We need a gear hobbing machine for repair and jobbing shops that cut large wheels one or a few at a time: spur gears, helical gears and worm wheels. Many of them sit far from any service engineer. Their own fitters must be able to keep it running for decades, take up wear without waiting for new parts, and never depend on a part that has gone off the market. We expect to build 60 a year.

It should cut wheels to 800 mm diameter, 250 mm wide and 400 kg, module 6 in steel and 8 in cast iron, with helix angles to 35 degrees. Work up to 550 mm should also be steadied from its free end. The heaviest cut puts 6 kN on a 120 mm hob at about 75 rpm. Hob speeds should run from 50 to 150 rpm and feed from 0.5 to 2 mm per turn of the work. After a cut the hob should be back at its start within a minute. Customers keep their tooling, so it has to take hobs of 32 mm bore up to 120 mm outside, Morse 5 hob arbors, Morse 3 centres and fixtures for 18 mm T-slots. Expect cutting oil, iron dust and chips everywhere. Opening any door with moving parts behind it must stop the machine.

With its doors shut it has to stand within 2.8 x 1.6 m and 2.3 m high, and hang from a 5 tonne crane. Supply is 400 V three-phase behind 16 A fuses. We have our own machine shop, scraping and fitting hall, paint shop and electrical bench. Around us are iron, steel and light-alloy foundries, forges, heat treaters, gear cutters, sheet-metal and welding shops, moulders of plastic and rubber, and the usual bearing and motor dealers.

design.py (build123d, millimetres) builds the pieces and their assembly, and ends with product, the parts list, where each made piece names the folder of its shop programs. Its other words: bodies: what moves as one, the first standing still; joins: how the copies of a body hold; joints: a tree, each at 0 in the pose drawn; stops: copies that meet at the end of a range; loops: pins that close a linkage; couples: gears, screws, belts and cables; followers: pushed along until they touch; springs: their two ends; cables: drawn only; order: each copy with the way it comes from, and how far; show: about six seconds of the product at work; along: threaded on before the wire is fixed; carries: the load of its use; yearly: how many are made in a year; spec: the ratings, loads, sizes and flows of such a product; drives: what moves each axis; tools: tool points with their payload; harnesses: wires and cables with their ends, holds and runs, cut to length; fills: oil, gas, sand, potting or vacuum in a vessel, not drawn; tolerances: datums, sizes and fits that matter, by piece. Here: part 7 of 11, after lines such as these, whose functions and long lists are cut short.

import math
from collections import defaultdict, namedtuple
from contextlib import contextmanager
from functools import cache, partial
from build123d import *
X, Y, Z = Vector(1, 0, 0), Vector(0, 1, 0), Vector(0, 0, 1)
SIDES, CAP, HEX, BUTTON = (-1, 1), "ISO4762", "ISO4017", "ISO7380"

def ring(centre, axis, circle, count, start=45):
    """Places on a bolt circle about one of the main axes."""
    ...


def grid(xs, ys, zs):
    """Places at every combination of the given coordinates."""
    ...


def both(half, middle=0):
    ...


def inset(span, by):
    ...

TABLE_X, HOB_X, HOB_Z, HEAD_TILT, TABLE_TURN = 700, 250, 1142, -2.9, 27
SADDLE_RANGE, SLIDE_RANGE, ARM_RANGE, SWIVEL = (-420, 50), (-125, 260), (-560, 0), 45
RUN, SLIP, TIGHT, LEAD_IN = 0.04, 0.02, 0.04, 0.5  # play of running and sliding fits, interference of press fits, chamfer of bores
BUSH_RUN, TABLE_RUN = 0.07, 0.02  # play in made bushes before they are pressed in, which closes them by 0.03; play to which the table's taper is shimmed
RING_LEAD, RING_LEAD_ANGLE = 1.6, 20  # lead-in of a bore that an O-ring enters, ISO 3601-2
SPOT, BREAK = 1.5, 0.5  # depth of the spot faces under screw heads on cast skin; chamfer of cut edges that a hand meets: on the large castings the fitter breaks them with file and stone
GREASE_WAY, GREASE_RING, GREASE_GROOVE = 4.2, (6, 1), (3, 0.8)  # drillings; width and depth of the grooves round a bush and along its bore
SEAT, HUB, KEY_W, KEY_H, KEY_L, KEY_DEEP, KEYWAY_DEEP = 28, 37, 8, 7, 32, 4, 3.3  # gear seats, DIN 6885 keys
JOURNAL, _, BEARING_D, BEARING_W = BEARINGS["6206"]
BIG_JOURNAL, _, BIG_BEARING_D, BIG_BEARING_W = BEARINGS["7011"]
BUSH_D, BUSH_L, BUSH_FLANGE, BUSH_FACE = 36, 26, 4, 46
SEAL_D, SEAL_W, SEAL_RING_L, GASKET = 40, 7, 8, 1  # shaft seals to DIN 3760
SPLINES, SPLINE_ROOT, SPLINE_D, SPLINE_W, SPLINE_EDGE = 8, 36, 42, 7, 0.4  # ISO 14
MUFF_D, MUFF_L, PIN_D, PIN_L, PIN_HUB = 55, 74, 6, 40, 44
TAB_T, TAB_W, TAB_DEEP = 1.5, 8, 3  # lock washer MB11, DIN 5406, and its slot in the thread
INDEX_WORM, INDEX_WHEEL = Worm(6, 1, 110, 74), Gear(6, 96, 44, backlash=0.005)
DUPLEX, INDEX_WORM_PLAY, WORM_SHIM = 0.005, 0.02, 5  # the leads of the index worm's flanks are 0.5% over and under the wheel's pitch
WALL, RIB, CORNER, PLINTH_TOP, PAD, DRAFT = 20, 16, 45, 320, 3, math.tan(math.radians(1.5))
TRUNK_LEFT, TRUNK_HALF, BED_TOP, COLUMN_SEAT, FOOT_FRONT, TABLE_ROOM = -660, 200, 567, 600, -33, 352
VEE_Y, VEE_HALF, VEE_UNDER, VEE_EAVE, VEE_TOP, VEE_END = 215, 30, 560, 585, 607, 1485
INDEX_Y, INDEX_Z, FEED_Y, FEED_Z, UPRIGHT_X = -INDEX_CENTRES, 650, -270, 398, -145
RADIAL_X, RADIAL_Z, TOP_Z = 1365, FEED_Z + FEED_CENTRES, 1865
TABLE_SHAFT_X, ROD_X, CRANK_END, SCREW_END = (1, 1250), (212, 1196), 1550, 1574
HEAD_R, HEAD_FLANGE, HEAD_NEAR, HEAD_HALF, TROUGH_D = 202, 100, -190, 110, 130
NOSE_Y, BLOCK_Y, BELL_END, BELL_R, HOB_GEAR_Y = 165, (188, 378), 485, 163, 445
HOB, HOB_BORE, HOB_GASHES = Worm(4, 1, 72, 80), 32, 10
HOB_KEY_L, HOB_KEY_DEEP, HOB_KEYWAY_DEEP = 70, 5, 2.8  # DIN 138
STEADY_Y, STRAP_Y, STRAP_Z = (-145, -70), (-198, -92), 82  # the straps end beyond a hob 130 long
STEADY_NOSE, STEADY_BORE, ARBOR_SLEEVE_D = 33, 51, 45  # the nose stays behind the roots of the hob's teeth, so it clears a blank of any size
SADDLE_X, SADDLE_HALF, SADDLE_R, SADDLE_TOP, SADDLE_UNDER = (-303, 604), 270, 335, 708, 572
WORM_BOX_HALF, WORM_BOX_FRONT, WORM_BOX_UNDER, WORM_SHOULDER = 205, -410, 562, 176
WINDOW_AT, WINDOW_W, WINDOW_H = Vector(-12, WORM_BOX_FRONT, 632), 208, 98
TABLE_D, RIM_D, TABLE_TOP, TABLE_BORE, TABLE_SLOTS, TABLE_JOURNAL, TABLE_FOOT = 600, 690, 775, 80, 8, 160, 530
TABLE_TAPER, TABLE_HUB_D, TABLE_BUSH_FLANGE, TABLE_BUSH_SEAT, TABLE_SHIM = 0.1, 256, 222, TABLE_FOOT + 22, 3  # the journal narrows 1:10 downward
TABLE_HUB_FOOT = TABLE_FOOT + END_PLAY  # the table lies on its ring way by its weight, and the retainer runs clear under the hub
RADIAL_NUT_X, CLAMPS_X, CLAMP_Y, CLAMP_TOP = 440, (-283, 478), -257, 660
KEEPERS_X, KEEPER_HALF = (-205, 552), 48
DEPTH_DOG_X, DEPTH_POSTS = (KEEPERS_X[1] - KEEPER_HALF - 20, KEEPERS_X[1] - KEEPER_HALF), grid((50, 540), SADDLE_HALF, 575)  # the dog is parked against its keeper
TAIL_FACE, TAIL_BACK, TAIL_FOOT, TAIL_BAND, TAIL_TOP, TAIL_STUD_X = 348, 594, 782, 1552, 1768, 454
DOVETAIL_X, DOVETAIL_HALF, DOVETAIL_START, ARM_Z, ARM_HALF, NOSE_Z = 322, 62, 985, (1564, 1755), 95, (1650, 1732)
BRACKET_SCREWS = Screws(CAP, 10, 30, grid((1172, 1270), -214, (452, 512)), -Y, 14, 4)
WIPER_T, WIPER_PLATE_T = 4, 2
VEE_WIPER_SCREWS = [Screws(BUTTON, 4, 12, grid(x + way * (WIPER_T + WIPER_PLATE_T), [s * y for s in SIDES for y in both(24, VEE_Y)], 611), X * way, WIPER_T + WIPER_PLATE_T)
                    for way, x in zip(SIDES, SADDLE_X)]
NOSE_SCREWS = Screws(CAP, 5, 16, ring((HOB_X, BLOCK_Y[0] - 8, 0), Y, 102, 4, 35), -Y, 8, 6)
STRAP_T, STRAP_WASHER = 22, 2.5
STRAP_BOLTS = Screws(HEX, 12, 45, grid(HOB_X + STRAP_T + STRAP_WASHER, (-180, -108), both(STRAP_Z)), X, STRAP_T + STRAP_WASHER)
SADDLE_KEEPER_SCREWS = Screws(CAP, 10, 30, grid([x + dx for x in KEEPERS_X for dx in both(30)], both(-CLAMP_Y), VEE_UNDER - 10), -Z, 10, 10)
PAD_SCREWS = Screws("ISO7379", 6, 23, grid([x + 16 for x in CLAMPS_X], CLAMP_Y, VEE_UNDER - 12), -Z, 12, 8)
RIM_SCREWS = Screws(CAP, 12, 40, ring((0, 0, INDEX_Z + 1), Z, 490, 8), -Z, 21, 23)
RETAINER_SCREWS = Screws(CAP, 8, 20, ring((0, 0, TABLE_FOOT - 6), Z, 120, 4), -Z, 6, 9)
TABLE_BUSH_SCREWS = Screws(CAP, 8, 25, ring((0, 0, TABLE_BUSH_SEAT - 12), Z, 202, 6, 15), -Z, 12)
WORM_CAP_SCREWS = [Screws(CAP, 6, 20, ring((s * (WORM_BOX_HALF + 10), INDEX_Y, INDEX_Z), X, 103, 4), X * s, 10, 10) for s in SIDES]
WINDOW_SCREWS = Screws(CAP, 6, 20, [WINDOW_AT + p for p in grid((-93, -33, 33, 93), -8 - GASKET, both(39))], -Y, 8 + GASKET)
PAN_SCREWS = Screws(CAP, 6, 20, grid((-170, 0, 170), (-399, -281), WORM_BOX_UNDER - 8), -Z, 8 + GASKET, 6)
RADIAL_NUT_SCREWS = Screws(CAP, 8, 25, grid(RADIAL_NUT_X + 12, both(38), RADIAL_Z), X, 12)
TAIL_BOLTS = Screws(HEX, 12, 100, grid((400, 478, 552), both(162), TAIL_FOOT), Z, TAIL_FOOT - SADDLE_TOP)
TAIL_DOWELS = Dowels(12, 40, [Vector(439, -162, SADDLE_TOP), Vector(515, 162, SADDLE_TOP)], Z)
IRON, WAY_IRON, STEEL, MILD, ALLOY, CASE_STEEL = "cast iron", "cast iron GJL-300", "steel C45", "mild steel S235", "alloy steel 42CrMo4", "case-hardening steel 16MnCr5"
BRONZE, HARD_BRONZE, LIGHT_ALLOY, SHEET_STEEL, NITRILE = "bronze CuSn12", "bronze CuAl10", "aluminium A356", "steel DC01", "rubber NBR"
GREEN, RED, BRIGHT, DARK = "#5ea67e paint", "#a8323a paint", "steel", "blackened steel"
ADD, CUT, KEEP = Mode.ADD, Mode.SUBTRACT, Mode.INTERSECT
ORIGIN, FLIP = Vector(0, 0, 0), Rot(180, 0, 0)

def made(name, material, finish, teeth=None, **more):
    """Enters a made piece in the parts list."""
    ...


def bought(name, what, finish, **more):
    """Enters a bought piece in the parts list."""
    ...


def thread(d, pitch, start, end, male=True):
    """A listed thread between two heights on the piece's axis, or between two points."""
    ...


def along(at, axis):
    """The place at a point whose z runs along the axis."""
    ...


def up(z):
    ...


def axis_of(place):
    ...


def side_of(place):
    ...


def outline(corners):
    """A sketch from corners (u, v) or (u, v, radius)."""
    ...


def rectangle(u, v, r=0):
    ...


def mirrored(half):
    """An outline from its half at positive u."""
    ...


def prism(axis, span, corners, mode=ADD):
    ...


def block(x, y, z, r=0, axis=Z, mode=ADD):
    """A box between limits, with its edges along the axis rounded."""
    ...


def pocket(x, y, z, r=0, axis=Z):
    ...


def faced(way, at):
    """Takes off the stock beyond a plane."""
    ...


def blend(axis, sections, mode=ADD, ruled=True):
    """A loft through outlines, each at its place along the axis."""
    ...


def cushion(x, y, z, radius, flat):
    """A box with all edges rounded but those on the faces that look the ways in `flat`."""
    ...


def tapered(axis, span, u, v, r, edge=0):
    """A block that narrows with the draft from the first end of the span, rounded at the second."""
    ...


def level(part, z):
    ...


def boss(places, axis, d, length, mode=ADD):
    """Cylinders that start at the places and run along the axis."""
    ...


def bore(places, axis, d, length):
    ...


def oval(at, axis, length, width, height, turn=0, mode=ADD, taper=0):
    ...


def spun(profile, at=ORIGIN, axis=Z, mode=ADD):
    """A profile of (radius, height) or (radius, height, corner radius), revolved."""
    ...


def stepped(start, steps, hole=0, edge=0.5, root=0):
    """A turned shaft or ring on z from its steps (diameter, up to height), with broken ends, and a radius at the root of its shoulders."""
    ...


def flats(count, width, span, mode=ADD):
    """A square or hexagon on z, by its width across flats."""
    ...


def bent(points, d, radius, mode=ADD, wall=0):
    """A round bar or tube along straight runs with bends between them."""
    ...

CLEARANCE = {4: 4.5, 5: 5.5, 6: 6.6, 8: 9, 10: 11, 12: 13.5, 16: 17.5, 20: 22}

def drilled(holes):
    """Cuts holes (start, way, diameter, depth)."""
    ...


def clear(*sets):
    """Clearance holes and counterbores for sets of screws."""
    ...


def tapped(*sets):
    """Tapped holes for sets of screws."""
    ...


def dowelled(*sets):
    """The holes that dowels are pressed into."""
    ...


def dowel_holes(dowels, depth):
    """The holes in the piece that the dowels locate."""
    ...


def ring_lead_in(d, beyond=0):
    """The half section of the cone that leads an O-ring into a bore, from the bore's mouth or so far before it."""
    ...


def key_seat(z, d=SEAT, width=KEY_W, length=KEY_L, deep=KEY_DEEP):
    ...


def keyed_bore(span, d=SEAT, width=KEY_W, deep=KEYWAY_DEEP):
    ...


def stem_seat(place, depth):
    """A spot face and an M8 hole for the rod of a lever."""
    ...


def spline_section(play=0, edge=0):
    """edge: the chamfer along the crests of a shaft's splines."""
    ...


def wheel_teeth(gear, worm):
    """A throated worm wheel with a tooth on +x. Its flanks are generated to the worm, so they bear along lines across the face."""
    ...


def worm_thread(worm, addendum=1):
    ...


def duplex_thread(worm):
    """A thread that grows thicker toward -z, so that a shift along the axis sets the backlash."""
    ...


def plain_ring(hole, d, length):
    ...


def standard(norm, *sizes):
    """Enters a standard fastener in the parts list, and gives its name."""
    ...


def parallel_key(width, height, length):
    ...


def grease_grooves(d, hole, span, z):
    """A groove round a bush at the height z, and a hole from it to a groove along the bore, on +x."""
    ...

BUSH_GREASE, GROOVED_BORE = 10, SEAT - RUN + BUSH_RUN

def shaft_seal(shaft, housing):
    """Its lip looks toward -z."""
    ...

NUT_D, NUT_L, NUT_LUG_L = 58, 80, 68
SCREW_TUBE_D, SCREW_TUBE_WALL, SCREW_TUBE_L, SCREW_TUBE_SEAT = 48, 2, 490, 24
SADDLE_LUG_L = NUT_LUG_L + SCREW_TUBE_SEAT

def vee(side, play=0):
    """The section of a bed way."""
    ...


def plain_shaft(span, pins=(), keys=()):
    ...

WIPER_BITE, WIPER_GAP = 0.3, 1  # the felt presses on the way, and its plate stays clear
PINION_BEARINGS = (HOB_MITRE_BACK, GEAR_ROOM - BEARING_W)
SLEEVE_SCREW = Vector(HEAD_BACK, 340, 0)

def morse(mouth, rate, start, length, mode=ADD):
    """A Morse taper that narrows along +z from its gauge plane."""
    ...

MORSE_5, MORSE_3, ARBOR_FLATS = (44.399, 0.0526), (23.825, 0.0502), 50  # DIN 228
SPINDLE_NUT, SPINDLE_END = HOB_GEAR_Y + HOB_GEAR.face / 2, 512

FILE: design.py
@made("Pinion spacer", STEEL, BRIGHT)
def make_pinion_spacer():
    return plain_ring(JOURNAL + 1, 38, PINION_BEARINGS[1] - PINION_BEARINGS[0] - BEARING_W)


@made("Pinion sleeve", STEEL, BRIGHT)
def make_pinion_sleeve():
    """Lies between the outer rings, where a set screw locates it"""
    with BuildPart() as sleeve:
        stepped(PINION_BEARINGS[0] + BEARING_W, [(BEARING_D - 2 * RUN, PINION_BEARINGS[1])], 52)
        bore((0, 0, SLEEVE_SCREW.Y), -Y, 8.1, BEARING_D)
    return sleeve.part


@made("Nose cover", STEEL, DARK)
def make_nose_cover():
    with BuildPart() as cover:
        spun([(35.2, -14), (58, -14, 2), (58, 0), (43, 0), (43, -8.5), (35.2, -8.5)], Vector(HOB_X, BLOCK_Y[0], 0), Y)
        clear(NOSE_SCREWS)
    return cover.part


HOB_HALF, ARBOR_NUT_Y, ARBOR_END = HOB.face / 2 + 6, (-202, -165), NOSE_Y + 129.5


@made("Hob arbor", CASE_STEEL, BRIGHT, threads=[thread(30, 1.5, ARBOR_NUT_Y[0] + 6, ARBOR_NUT_Y[1]), thread(20, 2.5, ARBOR_END - 40, ARBOR_END, False)])
def make_hob_arbor():
    with BuildPart() as arbor:
        stepped(ARBOR_NUT_Y[0] + 6, [(30, ARBOR_NUT_Y[1]), (27.7, ARBOR_NUT_Y[1] + 3), (HOB_BORE - SLIP / 2, HOB_HALF), (40, NOSE_Y - 22), (60, NOSE_Y - 2), (MORSE_5[0], NOSE_Y + 0.5)])
        morse(*MORSE_5, NOSE_Y, ARBOR_END - NOSE_Y)
        for s in SIDES:
            pocket(both(32), (s * ARBOR_FLATS / 2, s * 32), (NOSE_Y - 14, NOSE_Y))
        key_seat(0, HOB_BORE, length=HOB_KEY_L, deep=HOB_KEY_DEEP)
        bore((0, 0, ARBOR_END), -Z, 20, 46)
    return arbor.part


@bought("Hob key", "parallel key DIN 6885 A 8x7x70", BRIGHT, material=STEEL)
def make_hob_key():
    return parallel_key(KEY_W, KEY_H, HOB_KEY_L)


@made("Drawbar", ALLOY, DARK, threads=[thread(20, 2.5, ARBOR_END - 32 - SPINDLE_END, ARBOR_END + 10 - SPINDLE_END)])
def make_drawbar():
    with BuildPart() as bar:
        stepped(ARBOR_END - 32 - SPINDLE_END, [(20, 0), (42, 8)])
        flats(6, 24, (8, 26))
    return bar.part


@bought("Hob", "gear hob DIN 8002, module 4, one start, right hand, 90 across, bore 32", "#c9a44a steel", material="high-speed steel M2")
def make_hob():
    with BuildPart() as hob:
        worm_thread(HOB, 1.25)
        boss((0, 0, -HOB_HALF), Z, 48, 2 * HOB_HALF)
        keyed_bore(both(HOB_HALF), HOB_BORE, deep=HOB_KEYWAY_DEEP)
        gash = extrude(up(-HOB_HALF) * outline([(32, 0), (49, 0), (47, 15), (32, 4)]), 2 * HOB_HALF, mode=Mode.PRIVATE)
        with PolarLocations(0, HOB_GASHES, 5):
            add(gash, mode=CUT)
    return hob.part


@made("Arbor sleeve", CASE_STEEL, BRIGHT)
def make_arbor_sleeve():
    with BuildPart() as sleeve:
        stepped(0, [(ARBOR_SLEEVE_D - BUSH_RUN, -HOB_HALF - ARBOR_NUT_Y[1])], HOB_BORE)
    return sleeve.part


@made("Arbor nut", STEEL, BRIGHT, threads=[thread(30, 1.5, 0, ARBOR_NUT_Y[1] - ARBOR_NUT_Y[0], False)])
def make_arbor_nut():
    length = ARBOR_NUT_Y[1] - ARBOR_NUT_Y[0]
    with BuildPart() as nut:
        stepped(0, [(52, length)], 30, 3)
        flats(6, 46, (0, length), KEEP)
    return nut.part


# Grease goes from a nipple in the outer face, by a plugged cross drilling and round the bush, to the side that the cut never loads
STEADY_L = STEADY_Y[1] - STEADY_Y[0]
STEADY_NIPPLE, STEADY_PLUG = X * -42, Vector(-TROUGH_D / 2, STEADY_L / 2, 0)
STEADY_GREASE_WAYS = [(STEADY_NIPPLE, Y, 5, STEADY_L / 2 + 3), (STEADY_PLUG, X, GREASE_WAY, 42)]


@made("Outboard bearing", IRON, BRIGHT)
def make_outboard_bearing():
    with BuildPart() as steady:
        boss(ORIGIN, Y, TROUGH_D, STEADY_L)
        prism(Y, (0, STEADY_L), [(-70, -70), (0, -70), (0, -46, 11), (STEADY_NOSE, -30, 6), (STEADY_NOSE, 30, 6), (0, 46, 11), (0, 70), (-70, 70)], KEEP)
        drilled([(ORIGIN, Y, STEADY_BORE, STEADY_L), (STEADY_NIPPLE, Y, 6, 7), (STEADY_PLUG, X, 5, 14), *STEADY_GREASE_WAYS])
    return steady.part


@made("Outboard bush", BRONZE, "bronze")
def make_outboard_bush():
    with BuildPart() as bush:
        stepped(0, [(STEADY_BORE + TIGHT, STEADY_L)], ARBOR_SLEEVE_D)
        grease_grooves(STEADY_BORE, ARBOR_SLEEVE_D, (0, STEADY_L), STEADY_PLUG.Y)
    return bush.part


STRAP_SCREW = Vector(HOB_X + 20, -117, 60)  # its tip clamps the outboard bearing in the trough


@made("Clamp strap", STEEL, BRIGHT)
def make_clamp_strap():
    with BuildPart() as strap:
        block((0, STRAP_T), STRAP_Y, both(28), 6, X)
        chamfer(strap.faces().sort_by(Axis.X)[-1].edges(), 2)
        bore([Vector(0, p.Y, 0) for p in STRAP_BOLTS.seats if p.Z > 0], X, 13.5, 30)
        bore(grid(0, STRAP_SCREW.Y, both(STRAP_Z - STRAP_SCREW.Z)), X, 6, 30)
    return strap.part


HOSE_END = Vector(178, -16, -300)


@bought("Nozzle hose", "coolant hose 16 x 10, wire-stiffened", "black rubber", material="rubber NBR")
def make_nozzle_hose():
    path = [(0, 0, -20), (0, 0, 42), (118, -14, 42), (156, -16, -10), (HOSE_END.X, HOSE_END.Y, -200), HOSE_END]
    with BuildPart() as hose:
        bent(path, 16, 36)
        bent(path, 10, 36, CUT)
    return hose.part


COCK, COCK_PLUG, COCK_BORE = "coolant cock G1/4 with hose tail and nozzle", Vector(0, 0, -15), 6
COCK_PATH = [Vector(0, 0, 20), Vector(0, 0, -46), Vector(-36, 0, -40)]


@bought("Coolant cock", COCK, DARK, material="brass C360")
def make_coolant_cock():
    with BuildPart() as cock:
        bent(COCK_PATH, 10.4, 10)
        stepped(-30, [(22, 0)], edge=2)
        boss(COCK_PLUG, X, 18, 14)
        bent(COCK_PATH, COCK_BORE, 10, CUT)
        bore(COCK_PLUG - X * 7, X, 13, 21)
    return cock.part


@bought("Cock plug", COCK, DARK, material="brass C360")
def make_cock_plug():
    with BuildPart() as plug:
        boss(COCK_PLUG - X * 7, X, 13 - SLIP, 27)
        block((17, 22), both(4), (-52, -8), 3, X)
        bore(ORIGIN, -Z, COCK_BORE, 30)
    return plug.part


def hose_tail(d, length, across_flats):
    with BuildPart() as tail:
        stepped(-length, [(d, 0), (12, HOSE_TAIL)])
        flats(6, across_flats, (0, 7))
        bore(Z * -length, Z, 9, length + HOSE_TAIL)
    return tail.part


HOSE_TAIL = 12


@bought("Head union", "hose union M16x1.5 for hose 12", "brass", material="brass C360", threads=[thread(16, 1.5, 0, -12)])
def make_head_union():
    return hose_tail(16, 12, 22)


@bought("Pump union", "hose union G1/2 for hose 12", "brass", material="brass C360", threads=[thread(20.96, 1.814, 0, -13)])
def make_pump_union():
    return hose_tail(20.96, 13, 27)


# ---------------------------------------------------------------- saddle and table
TABLE_BUSH_D, TABLE_HUB_TOP, WHEEL_SEAT, OIL_GROOVE = 180, 690, 450, (6, 1)
WORM_AXIS, WORM_ROOM = Vector(0, INDEX_Y, INDEX_Z), (both(135), (WORM_BOX_FRONT + 22, -290))
SADDLE_PLUG, SADDLE_GLASS = Vector(152, -352, SADDLE_TOP - 2), Vector(268, -SADDLE_HALF, 590)
SADDLE_GALLERY, RING_GROOVE_R, PAN_SEAT = Vector(SADDLE_GLASS.X, SADDLE_HALF, 612), 316, WORM_BOX_UNDER + GASKET
# The ring way, the table's journal and the radial nut each have a nipple of their own
RING_NIPPLE, JOURNAL_NIPPLE, NUT_NIPPLE = Vector(0, SADDLE_R + 3, 680), Vector(-SADDLE_R, 0, 611), Vector(RADIAL_NUT_X - NUT_LUG_L / 2, SADDLE_HALF, 616)
SADDLE_NIPPLES, LUG_UNDER = [(SADDLE_GALLERY, Y), (RING_NIPPLE, Y), (JOURNAL_NIPPLE, -X), (NUT_NIPPLE, Y)], RADIAL_Z - 42
SADDLE_OIL_HOLES = [(SADDLE_GLASS + Z * 9, Y, 8, SADDLE_HALF - VEE_Y),
                    (RING_NIPPLE, -Y, 6, RING_NIPPLE.Y - RING_GROOVE_R + 4), (Vector(0, RING_GROOVE_R, SADDLE_TOP - 2), -Z, 5, SADDLE_TOP - 2 - RING_NIPPLE.Z),
                    (JOURNAL_NIPPLE, X, 8, SADDLE_R - TABLE_BUSH_D / 2 + 3),
                    (NUT_NIPPLE, -Y, 8, SADDLE_HALF + 5), (Vector(NUT_NIPPLE.X, 0, RADIAL_Z + NUT_D / 2 - 1), Z, 6, NUT_NIPPLE.Z - RADIAL_Z - NUT_D / 2 + 1)]
TUBE_SCREW, NUT_WAY_PLUG = grid((RADIAL_NUT_X - NUT_LUG_L - SCREW_TUBE_SEAT / 2, NUT_NIPPLE.X), 0, LUG_UNDER)
VEE_POCKETS = [rectangle(both(7, SADDLE_GALLERY.X), both(20, y), 6) for y in both(VEE_Y)]
SADDLE_SCREWS = (SADDLE_KEEPER_SCREWS, PAD_SCREWS, *WORM_CAP_SCREWS, WINDOW_SCREWS, PAN_SCREWS, RADIAL_NUT_SCREWS, TABLE_BUSH_SCREWS, TAIL_BOLTS, *VEE_WIPER_SCREWS)

def saddle_casting():
    deck = 640
    with BuildPart() as saddle:
        block(SADDLE_X, both(SADDLE_HALF), (VEE_UNDER, deck), 20)
        fillet(level(saddle, deck), 18)
        blend(Z, [(deck - 6, rectangle((120, SADDLE_X[1] - 6), both(SADDLE_HALF - 6), 16)), (deck + 26, rectangle((150, SADDLE_X[1] - 8), both(208), 26)),
                  (SADDLE_TOP, rectangle((180, TAIL_BACK), both(180), 30))], ruled=False)
        spun([(0, 600), (SADDLE_R - 30, 600), (SADDLE_R, 630, 20), (SADDLE_R, SADDLE_TOP), (0, SADDLE_TOP)])
        add(cushion(both(WORM_BOX_HALF), (WORM_BOX_FRONT, -250), (PAN_SEAT, SADDLE_TOP - 2), 28, [Y, -Z]))
        boss(WORM_AXIS - X * WORM_BOX_HALF, X, 114, 2 * WORM_BOX_HALF)
        boss(grid(CLAMPS_X, CLAMP_Y, CLAMP_TOP), -Z, 25, 40)
        # underside: hollows, hub and the lug of the nut
        pocket(SADDLE_X, both(VEE_Y), (VEE_UNDER, SADDLE_UNDER))
        prism(X, (RADIAL_NUT_X + 20, SADDLE_X[1]), mirrored([(160, SADDLE_UNDER), (110, 622, 40)]), CUT)
        pocket((350, 560), both(125), (SADDLE_UNDER + 30, SADDLE_TOP), 30)
        block(both(12, NUT_NIPPLE.X), (-16, 130), (SADDLE_UNDER + 28, NUT_NIPPLE.Z + 12))
        boss(RING_NIPPLE, -Y, 26, 12)
        boss(JOURNAL_NIPPLE, X, 26, 34)
        for x in ((-275, -130), (130, 245)):
            for y in ((-165, -RIB / 2), (RIB / 2, 165)):
                pocket(x, y, (SADDLE_UNDER, SADDLE_UNDER + 28), 20)
        block((RADIAL_NUT_X - SADDLE_LUG_L, RADIAL_NUT_X), both(52), (LUG_UNDER, SADDLE_UNDER + 20), 14, X)
        boss((0, 0, TABLE_HUB_FOOT), Z, TABLE_HUB_D, 60)
        spun([(0, TABLE_HUB_TOP), (112, TABLE_HUB_TOP), (116, 622, 6), (300, 622), (300, SADDLE_TOP), (0, SADDLE_TOP)], mode=CUT)
        # worm chamber with its window
        pocket(*WORM_ROOM, (WORM_BOX_UNDER, INDEX_Z + 20), 12)
        for s in SIDES:
            bore(WORM_AXIS + X * s * WORM_BOX_HALF, X * s, 118, 500)
        pocket(both(83, WINDOW_AT.X), (WORM_BOX_FRONT, WORM_BOX_FRONT + 25), both(28, WINDOW_AT.Z), 5, Y)
    return saddle.part


@made("Saddle", WAY_IRON, GREEN)
def make_saddle():
    with BuildPart() as saddle:
        add(saddle_casting())
        for s in SIDES:
            prism(X, (-SADDLE_R, SADDLE_X[1]), vee(s, 2), CUT)
        bore((0, 0, TABLE_FOOT), Z, TABLE_BUSH_D, 200)
        bore((0, 0, TABLE_FOOT), Z, TABLE_BUSH_FLANGE + 2, TABLE_BUSH_SEAT - TABLE_FOOT)
        bore((RADIAL_NUT_X, 0, RADIAL_Z), -X, NUT_D, NUT_LUG_L + 1)
        bore((RADIAL_NUT_X, 0, RADIAL_Z), -X, SCREW_TUBE_D + 0.2, SADDLE_LUG_L)
        bore([TUBE_SCREW, NUT_WAY_PLUG], Z, 8, 20)
        bore(DEPTH_POSTS, -Y, 8, 16)
        bore(WORM_AXIS - X * WORM_BOX_HALF, X, BIG_BEARING_D, 2 * WORM_BOX_HALF)
        for s in SIDES:
            spun(ring_lead_in(BIG_BEARING_D), WORM_AXIS + X * s * WORM_BOX_HALF, X * -s, CUT)
        bore(SADDLE_PLUG, -Z, 16, 30)
        bore(SADDLE_PLUG, Z, 26, 5)
        bore(grid(CLAMPS_X, CLAMP_Y, CLAMP_TOP), -Z, 12.1, 110)
        # one gallery oils both vees; the glass looks into the front pocket
        drilled([(SADDLE_GLASS, Y, 33, 12), *[(at, -out, 10, 10) for at, out in SADDLE_NIPPLES], (SADDLE_GALLERY, -Y, 8, SADDLE_HALF + VEE_Y), *SADDLE_OIL_HOLES])
        for corners in VEE_POCKETS:
            prism(Z, (VEE_EAVE, SADDLE_GALLERY.Z + 6), corners, CUT)
        spun(rectangle(both(4, RING_GROOVE_R), (SADDLE_TOP - 2, SADDLE_TOP)), mode=CUT)
        tapped(*SADDLE_SCREWS)
        dowelled(TAIL_DOWELS)
    return saddle.part


@made("Screw tube", MILD, "zinc steel")
def make_screw_tube():
    """Travels with the nut, and keeps what drains through the table off the radial screw"""
    return plain_ring(SCREW_TUBE_D - 2 * SCREW_TUBE_WALL, SCREW_TUBE_D, SCREW_TUBE_L)


def vee_wiper(gap, thickness):
    """x = 0 on the crest of the way."""
    foot, slope = VEE_EAVE - VEE_TOP, (VEE_TOP - VEE_EAVE) / (VEE_HALF - 4)
    half = [(13, 34, 3), (foot + 2, 34), (foot + 2, VEE_HALF + (gap - 2) / slope), (gap, 4)]
    with BuildPart() as wiper:
        prism(Z, (0, thickness), half + [(c[0], -c[1], *c[2:]) for c in reversed(half)])
        bore([Vector(p.Z - VEE_TOP, p.Y - VEE_Y) for p in VEE_WIPER_SCREWS[0].seats if p.Y > 0], Z, CLEARANCE[4], thickness)
    return wiper.part


@made("Vee wiper", "felt", "grey felt")
def make_vee_wiper():
    return vee_wiper(-WIPER_BITE, WIPER_T)


@made("Vee wiper plate", SHEET_STEEL, DARK)
def make_vee_wiper_plate():
    return vee_wiper(WIPER_GAP, WIPER_PLATE_T)


@made("Saddle keeper", IRON, BRIGHT)
def make_saddle_keeper():
    with BuildPart() as keeper:
        block(both(KEEPER_HALF), (-13, 45), (-20, 0), 8)
        pocket(both(50), (10, 50), (-RUN, 0))
        clear(SADDLE_KEEPER_SCREWS._replace(seats=grid(both(30), 0, -SADDLE_KEEPER_SCREWS.grip)))
    return keeper.part


CLAMP_PAD, PAD_RELIEF, PAD_RELIEF_DEEP, PAD_ROCK = ((-18, 25), (-13, 24)), (-9, 14), 1.5, 0.3


@made("Clamp pad", STEEL, DARK, threads=[thread(12, 1.75, -20, -PAD_RELIEF_DEEP, False)])
def make_clamp_pad():
    """A bridge that the screw draws up: its heel bears on the saddle, its toe under the bed way. A shoulder screw keeps it from turning"""
    guide = X * (PAD_SCREWS.seats[0].X - CLAMPS_X[0])
    with BuildPart() as pad:
        block(*CLAMP_PAD, (-20, 0), 3)
        pocket(both(40), PAD_RELIEF, (-PAD_RELIEF_DEEP, 0))
        drilled([(ORIGIN, -Z, 12, 20), (guide, -Z, 8.2, 20), (guide - Z * (PAD_SCREWS.grip - PAD_ROCK), -Z, 14, 20)])
    return pad.part


@bought("Shoulder screw", "shoulder screw ISO 7379 8 x 12, M6", DARK, material=ALLOY, threads=[thread(6, 1, -PAD_SCREWS.grip, -PAD_SCREWS.length)])
def make_shoulder_screw():
    with BuildPart() as screw:
        stepped(-PAD_SCREWS.length, [(6, -PAD_SCREWS.grip), (8, 0), (13, 5.5)])
        flats(6, 4, (2.5, 5.5), CUT)
    return screw.part


LEVER_RISE = 12
LEVER_SEAT = up(15) * Rot(0, 90 - LEVER_RISE, 0) * up(11)


def lever_screw(length):
    """A screw M12 whose head takes a lever rod."""
    with BuildPart() as screw:
        spun([(0, -length), (6, -length), (6, 0), (14, 0), (14, 28, 8), (0, 28)])
        stem_seat(LEVER_SEAT, 14)
    return screw.part


def lever_screw_threads(length):
    return [thread(12, 1.75, -length, min(30 - length, -3)), thread(8, 1.25, LEVER_SEAT.position, (LEVER_SEAT * up(-12)).position, False)]


CLAMP_SCREW_L, ARM_SCREW_L = CLAMP_TOP - VEE_UNDER + 20, 26


@made("Saddle clamp screw", STEEL, BRIGHT, threads=lever_screw_threads(CLAMP_SCREW_L))
def make_saddle_clamp_screw():
    return lever_screw(CLAMP_SCREW_L)


def table_taper(z, play=0):
    """The radius of the table's bearing at a height over the floor."""
    return (TABLE_JOURNAL - play - (TABLE_HUB_TOP - z) * TABLE_TAPER) / 2


TABLE_BUSH_RELIEF = (148, 15)  # where the taper runs out: diameter, and height
TABLE_BUSH_L, TABLE_SLOPE = TABLE_HUB_TOP - TABLE_SHIM - TABLE_FOOT, math.degrees(math.atan(TABLE_TAPER / 2))


@made("Table bush", BRONZE, "bronze")
def make_table_bush():
    """Screwed up against a shim, it closes on the table's taper journal. z = 0 at the journal's foot"""
    flange = [TABLE_BUSH_SEAT - TABLE_FOOT - under for under in (TABLE_BUSH_SCREWS.grip, TABLE_SHIM)]
    with BuildPart() as bush:
        stepped(flange[0], [(TABLE_BUSH_FLANGE, flange[1]), (TABLE_BUSH_D - SLIP / 2, TABLE_BUSH_L)], edge=1)
        bore(ORIGIN, Z, *TABLE_BUSH_RELIEF)
        spun([(0, 0), *[(table_taper(TABLE_FOOT + z), z) for z in (0, TABLE_BUSH_L)], (0, TABLE_BUSH_L)], mode=CUT)
        prism(Y, both(OIL_GROOVE[0] / 2), [(0, 0), *[(table_taper(TABLE_FOOT + z) + OIL_GROOVE[1], z) for z in (0, TABLE_BUSH_L)], (0, TABLE_BUSH_L)], CUT)
        bore(Z * (JOURNAL_NIPPLE.Z - TABLE_FOOT), X, 5, TABLE_BUSH_D)
        with Locations(up(-TABLE_FOOT)):
            clear(TABLE_BUSH_SCREWS)
    return bush.part


@made("Table shim", MILD, BRIGHT)
def make_table_shim():
    """Ground to fit: each 0.1 taken off it takes 0.01 of play out of the table's bearing"""
    with BuildPart() as shim:
        add(plain_ring(TABLE_BUSH_D + 2, TABLE_BUSH_FLANGE, TABLE_SHIM))
        bore([Vector(p.X, p.Y) for p in TABLE_BUSH_SCREWS.seats], Z, CLEARANCE[TABLE_BUSH_SCREWS.d], TABLE_SHIM)
    return shim.part


TABLE_SLOT, SLOT_START = mirrored([(9 + BREAK, 0), (9, -BREAK), (9, -18), (15, -18), (15, -30)]), 75  # DIN 650, 18
TABLE_DRAINS = [(Vector(SLOT_START + 30, 0, -35).rotate(Axis.Z, turn), Vector(-1, 0, -1).normalized().rotate(Axis.Z, turn), 10, 100) for turn in range(0, 360, 90)]
DRAIN_SPOTS = [(at - way * 20, way, 16, 20) for at, way, *_ in TABLE_DRAINS]  # spot faces in the floors of the slots, square to the drill


def table_blank():
    r, rim, journal = TABLE_D / 2, RIM_D / 2, table_taper(SADDLE_TOP - 10, TABLE_RUN)
    way, wheel, foot = (z - TABLE_TOP for z in (SADDLE_TOP, INDEX_Z + INDEX_WHEEL.face / 2, TABLE_FOOT))
    with BuildPart() as table:
        spun([(TABLE_BORE / 2, foot), (table_taper(TABLE_FOOT, TABLE_RUN), foot), (journal, way - 10), (125, way - 10),
              (135, way + 14, 8), (195, way + 14, 8), (203, wheel - 30), ((WHEEL_SEAT - SLIP) / 2, wheel - 30),
              ((WHEEL_SEAT - SLIP) / 2, wheel), (265, wheel), (268, way), (SADDLE_R - 2, way), (SADDLE_R - 2, way + 2), (rim, way + 2, 1), (rim, -3, 2), (rim - 9, -3, 2),
              (rim - 11, -36, 6), (r, -36, 4), (r, -BREAK), (r - BREAK, 0), (50 + BREAK, 0), (50, -BREAK), (50, -12), (TABLE_BORE / 2 + BREAK, -12), (TABLE_BORE / 2, -12 - BREAK)])
    return table.part


@made("Table", WAY_IRON, BRIGHT)
def make_table():
    """z = 0 on its face. It runs on the saddle's flat ring way, centred by its taper journal. Its rim catches the coolant, which drains along the slots into the bore."""
    with BuildPart() as table:
        add(table_blank())
        slot = extrude(Plane.YZ.offset(SLOT_START) * outline(TABLE_SLOT), TABLE_D / 2 + 2 - SLOT_START, mode=Mode.PRIVATE)
        with PolarLocations(0, TABLE_SLOTS):
            add(slot, mode=CUT)
        drilled(DRAIN_SPOTS + TABLE_DRAINS)
        with Locations(up(-TABLE_TOP)):
            tapped(RIM_SCREWS, RETAINER_SCREWS)
    return table.part


@made("Index wheel", BRONZE, "bronze", INDEX_WHEEL)
def make_index_wheel():
    with BuildPart() as wheel:
        wheel_teeth(INDEX_WHEEL, INDEX_WORM)
        bore((0, 0, -30), Z, WHEEL_SEAT, 60)
        with Locations(up(-INDEX_Z)):
            clear(RIM_SCREWS)
    return wheel.part


@made("Table retainer", STEEL, DARK)
def make_table_retainer():
    with BuildPart() as retainer:
        stepped(-15, [(TABLE_HUB_D - 8, 0)], TABLE_BORE, 1)
        with Locations(up(-TABLE_FOOT)):
            clear(RETAINER_SCREWS)
    return retainer.part


WORM_END, WORM_SEAL_D, WORM_SEAL_FLOOR, WORM_RING_GROOVE = WORM_BOX_HALF + 7, 72, 4, (2.8, 1.6)  # width and depth of the O-ring's groove


@made("Index worm", CASE_STEEL, BRIGHT, INDEX_WORM)
def make_index_worm():
    """Slides on the table shaft, which its left end is splined to. Dual lead: 0.05 of backlash, and 0.01 less for each mm that it is shimmed to the right."""
    end = WORM_END
    with BuildPart() as worm:
        duplex_thread(INDEX_WORM)
        stepped(-end, [(BIG_JOURNAL, -WORM_SHOULDER), (61, 20 - WORM_SHOULDER), (58, WORM_SHOULDER - 20), (61, WORM_SHOULDER), (BIG_JOURNAL, end)])
        bore((0, 0, 90 - end), Z, SPLINE_D + 1, 2 * end)
        extrude(up(-end) * spline_section(), 90, mode=CUT)
    return worm.part


@made("Worm shim", STEEL, BRIGHT)
def make_worm_shim():
    """One lies behind each bearing of the index worm. They are fitted as a pair, to set the backlash and to take up wear"""
    return plain_ring(78, BIG_BEARING_D - 0.2, WORM_SHIM)


@bought("Worm seal", "radial shaft seal DIN 3760 AS 55x72x7", "black rubber", material=NITRILE)
def make_worm_seal():
    return shaft_seal(BIG_JOURNAL, WORM_SEAL_D)


@bought("Worm cap O-ring", "O-ring 86 x 2 NBR", "black rubber", material=NITRILE)
def make_worm_cap_o_ring():
    with BuildPart() as o_ring:
        Torus((BIG_BEARING_D - WORM_RING_GROOVE[1]) / 2, 1)
    return o_ring.part


@made("Spline wiper", "felt", "grey felt")
def make_spline_wiper():
    """Turns with the worm, and sweeps the chips out of the table shaft's grooves"""
    with BuildPart() as wiper:
        boss(Z * -WIPER_T / 2, Z, BIG_JOURNAL - 2, WIPER_T)
        extrude(spline_section(RUN), WIPER_T, both=True, mode=CUT)
    return wiper.part


def worm_cap(nose, sink):
    """Its seal runs on the end of the worm, so the spline passes the oil bath in a closed tube."""
    reach, spigot, (width, deep) = WORM_SHOULDER + BIG_BEARING_W + WORM_SHIM - WORM_BOX_HALF, (BIG_BEARING_D - SLIP) / 2, WORM_RING_GROOVE
    seal, root, room = WORM_SEAL_D / 2, BIG_BEARING_D / 2 - deep, WORM_END - WORM_BOX_HALF + WIPER_T + WORM_SHIM - 1
    with BuildPart() as cap:
        spun([(seal + 1, reach), (spigot, reach), (spigot, -RING_LEAD - width), (root, -RING_LEAD - width), (root, -RING_LEAD), (spigot, -RING_LEAD), (spigot, 0), (58, 0), *nose,
              (22, room), (29, room), (29, WORM_SEAL_FLOOR), (seal, WORM_SEAL_FLOOR), (seal, reach + 2)])
        clear(WORM_CAP_SCREWS[1]._replace(seats=ring(Z * WORM_CAP_SCREWS[1].grip, Z, 103, 4), out=Z, sink=sink))
    return cap.part


@made("Worm cap", IRON, BRIGHT)
def make_worm_cap():
    return worm_cap([(58, 18, 2), (42, 18), (38, 36, 4), (22, 36)], 10)


@made("Long worm cap", IRON, GREEN)
def make_long_worm_cap():
    """Runs over the muff at the least centre distance."""
    return worm_cap([(58, 56, 3), (31, 56), (31, 30), (22, 30)], 50)


PAN = both(WORM_BOX_HALF), (WORM_BOX_FRONT, -SADDLE_HALF - 2), 28
PAN_DRAIN = Vector(105, -320, WORM_BOX_UNDER - 18)


def worm_pan_casting(stock=4):
    with BuildPart() as pan:
        add(tapered(Z, (WORM_BOX_UNDER + stock, WORM_BOX_UNDER - 14), *PAN, 3))
        spun([(0, -2), (17, -2), (19, 5), (0, 5)], PAN_DRAIN)
        add(tapered(Z, (WORM_BOX_UNDER + stock, WORM_BOX_UNDER - 6), *WORM_ROOM, 12, 3), mode=CUT)
    return pan.part


@made("Worm pan", IRON, GREEN)
def make_worm_pan():
    with BuildPart() as pan:
        add(worm_pan_casting())
        faced(Z, WORM_BOX_UNDER)
        faced(-Z, PAN_DRAIN.Z)
        bore(PAN_DRAIN, Z, 16, 12)
        clear(PAN_SCREWS)
    return pan.part


@made("Pan gasket", NITRILE, "black rubber")
def make_pan_gasket():
    with BuildPart() as gasket:
        prism(Z, (WORM_BOX_UNDER, PAN_SEAT), rectangle(*PAN))
        pocket(*WORM_ROOM, (WORM_BOX_UNDER, PAN_SEAT), 12)
        clear(PAN_SCREWS)
    return gasket.part


WINDOW_HOLES = [Vector(p.X - WINDOW_AT.X, p.Z - WINDOW_AT.Z, 0) for p in WINDOW_SCREWS.seats]


@made("Window pane", "acrylic", "clear")
def make_window_pane():
    with BuildPart() as pane:
        block(both(WINDOW_W / 2), both(WINDOW_H / 2), (0, 3), 12)
        bore(WINDOW_HOLES, Z, 6.6, 3)
    return pane.part


def window_rim(thickness):
    with BuildPart() as rim:
        block(both(WINDOW_W / 2), both(WINDOW_H / 2), (0, thickness), 12)
        pocket(both(83), both(28), (0, thickness), 5)
        bore(WINDOW_HOLES, Z, 6.6, thickness)
    return rim.part


@made("Window frame", MILD, BRIGHT)
def make_window_frame():
    return window_rim(5)


@made("Window gasket", NITRILE, "black rubber")
def make_window_gasket():
    return window_rim(GASKET)


BRACKET_BOSS_X = (1194, 1258)


@made("Table shaft", ALLOY, BRIGHT)
def make_table_shaft():
    with BuildPart() as shaft:
        add(plain_shaft((0, TABLE_SHAFT_X[1] - TABLE_SHAFT_X[0]), keys=[18]))
        extrude(up(HUB) * spline_section(RUN, SPLINE_EDGE), BRACKET_BOSS_X[0] - BUSH_FLANGE - 1 - HUB - TABLE_SHAFT_X[0])
    return shaft.part


BRACKET_FOOT, BRACKET_CAP_L = Vector(1221, -TRUNK_HALF, 484), 14
BRACKET_BORE_X = (BRACKET_BOSS_X[0], BRACKET_BOSS_X[1] - BRACKET_CAP_L)
BRACKET_NIPPLE = Vector(BRACKET_BORE_X[0] + BUSH_GREASE, INDEX_Y, INDEX_Z + 32)


def shaft_bracket_casting():
    """With its stock; it parts in the plane of the elbow."""
    x, back, z = BRACKET_FOOT
    left, right = (end - x for end in inset(BRACKET_BORE_X, -3))
    with BuildPart() as bracket:
        bent([(x, INDEX_Y, 560), (x, INDEX_Y, z), (x, back - 5, z)], 70, 55)
        spun([(0, 0), (35, 0), (23, 75), (0, 75)], Vector(x, INDEX_Y, 560))
        spun([(0, left), (35.2, left), (36, 0), (35.2, right), (0, right)], Vector(x, INDEX_Y, INDEX_Z), X)
        for end in both(62, x):
            add(tapered(X, (x, end), (back - BRACKET_SCREWS.grip - 3, back + 4), both(49, z), 4))
    return bracket.part


@made("Shaft bracket", IRON, GREEN)
def make_shaft_bracket():
    with BuildPart() as bracket:
        add(shaft_bracket_casting())
        faced(Y, BRACKET_FOOT.Y)
        for s, end in zip(SIDES, BRACKET_BORE_X):
            bore((end, INDEX_Y, INDEX_Z), X * s, 82, 20)
        bore((BRACKET_BORE_X[0], INDEX_Y, INDEX_Z), X, BUSH_D, 60)
        drilled([(BRACKET_NIPPLE, Z, 14, 5), (BRACKET_NIPPLE, -Z, 6, 7), (BRACKET_NIPPLE, -Z, 5, 16)])
        clear(BRACKET_SCREWS)
    return bracket.part


@made("Bracket cap", IRON, GREEN)
def make_bracket_cap():
    with BuildPart() as cap:
        spun([(15.5, -12), (BUSH_D / 2 - 1, -12), ((BUSH_D + TIGHT) / 2, -10), ((BUSH_D + TIGHT) / 2, 0), (40, 0), (40, BRACKET_CAP_L, 6), (0, BRACKET_CAP_L), (0, 8), (15.5, 8)])
    return cap.part


@made("Work arbor", CASE_STEEL, DARK)
def make_work_arbor():
    """Lies in the gutter on its two collars."""
    with BuildPart() as arbor:
        stepped(0, [(24, 14), (38, 36), (30, 42), (44, 62), (36, 80), (27, 250), (36, 290), (44, 330), (34, 400)], edge=1)
    return arbor.part


# ---------------------------------------------------------------- tailstock
def dovetail(play=0):
    root = DOVETAIL_HALF - (TAIL_FACE - DOVETAIL_X) * math.tan(math.radians(30))
    return [(DOVETAIL_X - 20 * play, -DOVETAIL_HALF - 13 * play), (TAIL_FACE, -root - play), (TAIL_FACE, root + play), (DOVETAIL_X - 20 * play, DOVETAIL_HALF + 13 * play)]


ARM_STOPS = grid(DOVETAIL_X, 30, (ARM_Z[0] + ARM_RANGE[0] - 4, ARM_Z[1] + 4))
TAIL_STUD, TAIL_STUD_IN, TAIL_HOLE = Vector(TAIL_STUD_X, 0, TAIL_TOP), 28, Vector(403, -120, 1673)
# A weight inside the column balances the arm; its rope lies in a groove of the dovetail
ARM_SHEAVE_D, ARM_SHEAVE_W, ARM_AXLE_D, ARM_WEIGHT_D, ARM_WEIGHT_L = 144, 25, 16, 140, 255
ARM_SHEAVE_AT, ROPE_GROOVE = Vector(TAIL_HOLE.X, 0, TAIL_HOLE.Z), both(ARM_SHEAVE_W / 2 + 0.5)
ARM_WEIGHT_AT, ARM_ANCHOR = Vector(ARM_SHEAVE_AT.X + ARM_SHEAVE_D / 2, 0, 1020), Vector(DOVETAIL_X, 0, 1580)
ARM_WEIGHT_GUIDES = grid(ARM_WEIGHT_AT.X, both(45), TAIL_TOP)


def tailstock_column_casting():
    def section(back, half, wall=0):
        return [(TAIL_FACE + wall, wall - half, 24 - wall), (back - wall, wall - half, 34 - wall), (back - wall, half - wall, 34 - wall), (TAIL_FACE + wall, half - wall, 24 - wall)]
    with BuildPart() as column:
        blend(Z, [(TAIL_BAND, section(570, 112)), (TAIL_TOP, section(562, 108))])
        fillet(level(column, TAIL_TOP), 16)
        prism(Z, (TAIL_BAND, TAIL_BAND + 24), section(574, 116))
        blend(Z, [(SADDLE_TOP, section(TAIL_BACK - 1, 146)), (TAIL_BAND, section(570, 112))])
        blend(Z, [(SADDLE_TOP, section(TAIL_BACK, 180)), (TAIL_FOOT, section(TAIL_BACK - 1, 176))])
        prism(Z, (DOVETAIL_START, TAIL_TOP), dovetail()[:2] + [(TAIL_FACE + 10, -40), (TAIL_FACE + 10, 40)] + dovetail()[2:])
        blend(Z, [(SADDLE_TOP, section(TAIL_BACK - 1, 146, 16)), (TAIL_TOP - 40, section(563, 105, 16))], CUT)
        pocket((DOVETAIL_X, DOVETAIL_X + 18), ROPE_GROOVE, (DOVETAIL_START, TAIL_TOP))
        oval(ARM_SHEAVE_AT + (-50, ROPE_GROOVE[0], 0), Y, ARM_SHEAVE_D + 114, ARM_SHEAVE_D + 14, 2 * ROPE_GROOVE[1], 90, CUT)
    return column.part


@made("Tailstock column", WAY_IRON, GREEN, threads=[thread(24, 3, TAIL_STUD, TAIL_STUD - Z * TAIL_STUD_IN, False)])
def make_tailstock_column():
    with BuildPart() as column:
        add(tailstock_column_casting())
        bore(TAIL_STUD, -Z, 24, 40)
        bore(ARM_STOPS, X, 8, 20)
        bore(TAIL_HOLE, Y, ARM_AXLE_D, -2 * TAIL_HOLE.Y)
        bore(ARM_WEIGHT_GUIDES, -Z, 16, 40)
        dowel_holes(TAIL_DOWELS, TAIL_BOLTS.grip)
        clear(TAIL_BOLTS)
    return column.part


ARM_CLAMP = Vector(330, -ARM_HALF - 8, 1652)
QUILL_D, QUILL_FEED, QUILL_PITCH, NUT_NECK_D, NUT_NECK_L, NUT_GROOVE_D = 56, 20, 2, 74, 20, 65
QUILL_KEY, NUT_KEEPERS = Vector(0, 48, NOSE_Z[0] + 24), [(way * 48 + Z * (NOSE_Z[1] - NUT_NECK_L / 2), way) for way in (Y, -X)]  # set screws


def tailstock_arm_casting():
    root = 308
    with BuildPart() as arm:
        block((root, TAIL_FACE), both(ARM_HALF), ARM_Z, 8, X)
        blend(X, [(10, rectangle(both(44), inset(NOSE_Z, 1), 12)), (56, rectangle(both(46), inset(NOSE_Z, 1), 12)), (root, rectangle(both(ARM_HALF - 10), inset(ARM_Z, 2), 14))])
        boss((0, 0, NOSE_Z[0]), Z, 96, NOSE_Z[1] - NOSE_Z[0])
        blend(X, [(80, rectangle(both(36), inset(NOSE_Z, 12), 8)), (root - 12, rectangle(both(66), inset(ARM_Z, 20), 8))], CUT)
        pocket((root - 14, TAIL_FACE), both(35), inset(ARM_Z, 45), 15, X)
        boss(ARM_CLAMP, Y, 35, 10)
    return arm.part


@made("Tailstock arm", WAY_IRON, GREEN, threads=[thread(12, 1.75, ARM_CLAMP, ARM_CLAMP + Y * 28, False)])
def make_tailstock_arm():
    with BuildPart() as arm:
        add(tailstock_arm_casting())
        prism(Z, ARM_Z, dovetail(RUN), CUT)
        bore((0, 0, NOSE_Z[0]), Z, QUILL_D, 90)
        bore(ARM_CLAMP, Y, 12, 56)
        bore(Z * NOSE_Z[1], -Z, NUT_NECK_D, NUT_NECK_L + 1)
        drilled([(ARM_ANCHOR, -X, 12, 24), (QUILL_KEY, -Y, 8, 22), *[(at, -way, 8, 14) for at, way in NUT_KEEPERS]])
    return arm.part


@made("Arm sheave", IRON, DARK)
def make_arm_sheave():
    r = ARM_SHEAVE_D / 2
    half = [(r - 3, 3), (r + 4, 5), (r + 4, ARM_SHEAVE_W / 2), (ARM_AXLE_D / 2, ARM_SHEAVE_W / 2)]
    with BuildPart() as sheave:
        spun(half + [(radius, -z) for radius, z in reversed(half)])
    return sheave.part


@made("Sheave axle", STEEL, DARK)
def make_sheave_axle():
    with BuildPart() as axle:
        stepped(-105, [(ARM_AXLE_D - RUN, 88), (ARM_AXLE_D + TIGHT, 108)], edge=1)
    return axle.part


@made("Arm weight", IRON, "dark grey paint")
def make_arm_weight():
    with BuildPart() as weight:
        boss(ORIGIN, -Z, ARM_WEIGHT_D, ARM_WEIGHT_L)
        bore(ORIGIN, -Z, 12, 30)
        bore([Y * p.Y for p in ARM_WEIGHT_GUIDES], -Z, 16.5, ARM_WEIGHT_L)
    return weight.part


@made("Arm clamp screw", STEEL, BRIGHT, threads=lever_screw_threads(ARM_SCREW_L))
def make_arm_clamp_screw():
    return lever_screw(ARM_SCREW_L)


ARM_SCREW_OUT = 3


@made("Clamp shoe", "brass C360", "brass")
def make_clamp_shoe():
    """Its slanted end bears on the dovetail"""
    with BuildPart() as shoe:
        boss(Y * (ARM_SCREW_L - ARM_SCREW_OUT), Y, 10, 40)
        prism(Z, both(10), [(x - ARM_CLAMP.X, y - ARM_CLAMP.Y) for x, y in dovetail()], CUT)
    return shoe.part


QUILL_L = NOSE_Z[1] - NOSE_Z[0]


QUILL_THREAD, QUILL_SLOT = (QUILL_L - 1, QUILL_L + 24 + QUILL_FEED), QUILL_KEY.Z - NOSE_Z[0] + QUILL_FEED / 2

@made("Centre sleeve", STEEL, BRIGHT, threads=[thread(QUILL_D - 1, QUILL_PITCH, *QUILL_THREAD)])
def make_centre_sleeve():
    """A quill: the tip of a set screw in its keyway keeps it from turning and ends its feed."""
    with BuildPart() as sleeve:
        stepped(-13, [(84, 0), (QUILL_D - SLIP, QUILL_L - 5), (QUILL_D - 4, QUILL_THREAD[0]), (QUILL_D - 1, QUILL_THREAD[1]), (52, QUILL_L + 70)], 14, 1.5)
        morse(*MORSE_3, -13, 86, CUT)
        key_seat(QUILL_SLOT, QUILL_D, KEY_W + 0.1, QUILL_FEED + KEY_W + 0.1)
    return sleeve.part


@made("Centre nut", STEEL, BRIGHT, threads=[thread(QUILL_D - 1, QUILL_PITCH, 0, 20, False)])
def make_centre_nut():
    """Two set screws in the groove of its neck hold it in the arm, so that it feeds the centre into the work arbor."""
    neck, groove = NUT_NECK_D - RUN, both(4.05, -NUT_NECK_L / 2)
    with BuildPart() as nut:
        stepped(-NUT_NECK_L, [(neck, groove[0]), (NUT_GROOVE_D, groove[1]), (neck, 0), (92, 20)], QUILL_D - 1, 1.5)
        bore(ORIGIN, -Z, QUILL_D + 0.5, NUT_NECK_L)
        bore(TOMMY.position, TOMMY.z_axis.direction, 10, 30)
    return nut.part


TOMMY = Pos(31, 0, 8) * Rot(0, 76, 0)


@bought("Centre", "dead centre DIN 806, Morse 3, 60 degrees", BRIGHT, material="tool steel O1")
def make_centre():
    with BuildPart() as centre:
        morse(*MORSE_3, 0, 81)
        spun([(0, -43), (12, -22), (12, -2), (MORSE_3[0] / 2, 0), (0, 0)])
    return centre.part


OVERARM_SEAT = 124


@made("Overarm stud", STEEL, BRIGHT, threads=[thread(24, 3, -TAIL_STUD_IN, 0), thread(24, 3, OVERARM_SEAT - 14, OVERARM_SEAT + 22)])
def make_overarm_stud():
    """With its washer, sleeve and lever nut it clamps an overarm, where one is fitted."""
    with BuildPart() as stud:
        stepped(-TAIL_STUD_IN, [(24, OVERARM_SEAT + 22)], edge=1.5)
    return stud.part


@made("Overarm washer", STEEL, BRIGHT)
def make_overarm_washer():
    with BuildPart() as washer:
        stepped(0, [(160, 16)], 24.5, 2)
    return washer.part


@made("Overarm sleeve", STEEL, DARK)
def make_overarm_sleeve():
    with BuildPart() as sleeve:
        stepped(16, [(52, 56), (42, 96), (54, 112), (50, OVERARM_SEAT)], 24.5, 2)
    return sleeve.part


OVERARM_LEVER = Pos(-8, 0, 42) * Rot(0, 81, 0)


@made("Overarm nut", STEEL, BRIGHT, threads=[thread(24, 3, 0, 26, False)])
def make_overarm_nut():
    with BuildPart() as nut:
        spun([(0, 0), (25, 0), (25, 16, 2), (21.5, 16), (21.5, 56, 14), (0, 56)])
        drilled([(ORIGIN, Z, 24, 27), (ORIGIN, Z, 21, 32), (OVERARM_LEVER.position, axis_of(OVERARM_LEVER), 14, 40)])
    return nut.part


@made("Overarm lever", STEEL, BRIGHT)
def make_overarm_lever():
    with BuildPart() as lever:
        spun([(0, 0), (7 + TIGHT / 2, 0), (7 + TIGHT / 2, 32), (13, 168, 9), (0, 168)])
    return lever.part


# ---------------------------------------------------------------- assembly: places, bodies and order
PLACES, BODIES, BODY_OF, PLACE_OF = defaultdict(list), {"frame": []}, {}, {}
JOINS, JOINTS, STOPS, COUPLES, FOLLOWERS, SPRINGS, BENCH = [], {}, [], [], [], [], [[]]


def numbers(vector):
    return [round(v, 4) + 0.0 for v in vector]


def step(names, moves, **how):
    """The moves lead from the piece's place outward."""
    if len(moves) == 1:
        how.update({"from": numbers(moves[0].normalized()), "travel": round(moves[0].length)})
    elif moves:
        how["path"] = [numbers(move) for move in moves]
    BENCH[-1].append({"put": names, **how})


def copy(piece, place, body="frame"):
    PLACES[piece].append(place)
    name = f"{piece}-{len(PLACES[piece])}"
    BODIES.setdefault(body, []).append(name)
    BODY_OF[name], PLACE_OF[name] = body, place
    return name


def put(piece, places, body, *moves, **how):
    """Places copies of a piece, as the next step of the order. Gives the name of the first."""
    names = [copy(piece, place, body) for place in (places if isinstance(places, list) else [places])]
    step(names, moves, **how)
    return names[0]


@contextmanager
def group(name, *moves, **how):
    """What is put inside is built on the bench, and then goes in as one."""
    BENCH.append([])
    yield
    steps = BENCH.pop()
    BENCH[-1].append({"group": name, "steps": steps})
    step([f"@{name}"], moves, **how)


def join(first, second, how="press"):
    JOINS.append([first, second, how])


def fasten(screws, body="frame", module=Pos(), then=()):
    places = [module * along(seat, screws.out) for seat in screws.seats]
    return put(standard(screws.standard, screws.d, screws.length), places, body, axis_of(places[0]) * (screws.length + screws.sink + 1), *then)


def dowel(dowels, host, *then):
    places = [PLACE_OF[host] * along(p - dowels.out * dowels.length / 2, dowels.out) for p in dowels.places]
    names = [copy(standard("ISO2338", dowels.d, dowels.length), place, BODY_OF[host]) for place in places]
    step(names, [axis_of(places[0]) * (dowels.length + 5), *then])
    for name in names:
        join(name, host)


def cross_pin(place, body, shaft, *then):
    pin = put("Grooved pin", place * along(X * -PIN_L / 2, X), body, side_of(place) * (PIN_L + 3), *then)
    join(pin, shaft)
    return pin


def set_screw(place, body, tip=SEAT / 2, length=12, then=()):
    """Opposite the key."""
    return put(standard("ISO4026", 8, length), place * along(X * -(tip + length), -X), body, side_of(place) * -(length + 6), *then)


def key(place, body, d=SEAT):
    return put("Key", place * Pos(d / 2 - KEY_DEEP, 0, 0), body, side_of(place) * 12)


def bush(at, out, housing, *then, piece="Flanged bush"):
    join(put(piece, along(at, out), "frame", out * (BUSH_L + 2), *then), housing)


def bearing(number, place, shaft, housing, *moves):
    """shaft, housing: (body, copy) of what its rings are pressed on and into."""
    rings = [copy(f"Bearing {number} {ring}", place, body) for ring, (body, _) in (("inner", shaft), ("outer", housing))]
    step(rings, moves)
    for ring, (_, seat) in zip(rings, (shaft, housing)):
        join(ring, seat)


def locknut(place, body, travel):
    put("Tab washer", place, body, axis_of(place) * travel)
    put("Locknut KM11", place * up(TAB_T), body, axis_of(place) * travel)


def joint(name, kind, on, at, axis, **more):
    JOINTS[name] = {"name": name, "type": kind, "on": on, "moves": name, "at": numbers(at), "axis": numbers(axis), **more}


def turns(name, on, place, **more):
    joint(name, "hinge", on, place.position, axis_of(place), **more)


def stop(name, at, first, second):
    STOPS.append({"joint": name, "at": at, "between": [first, second]})
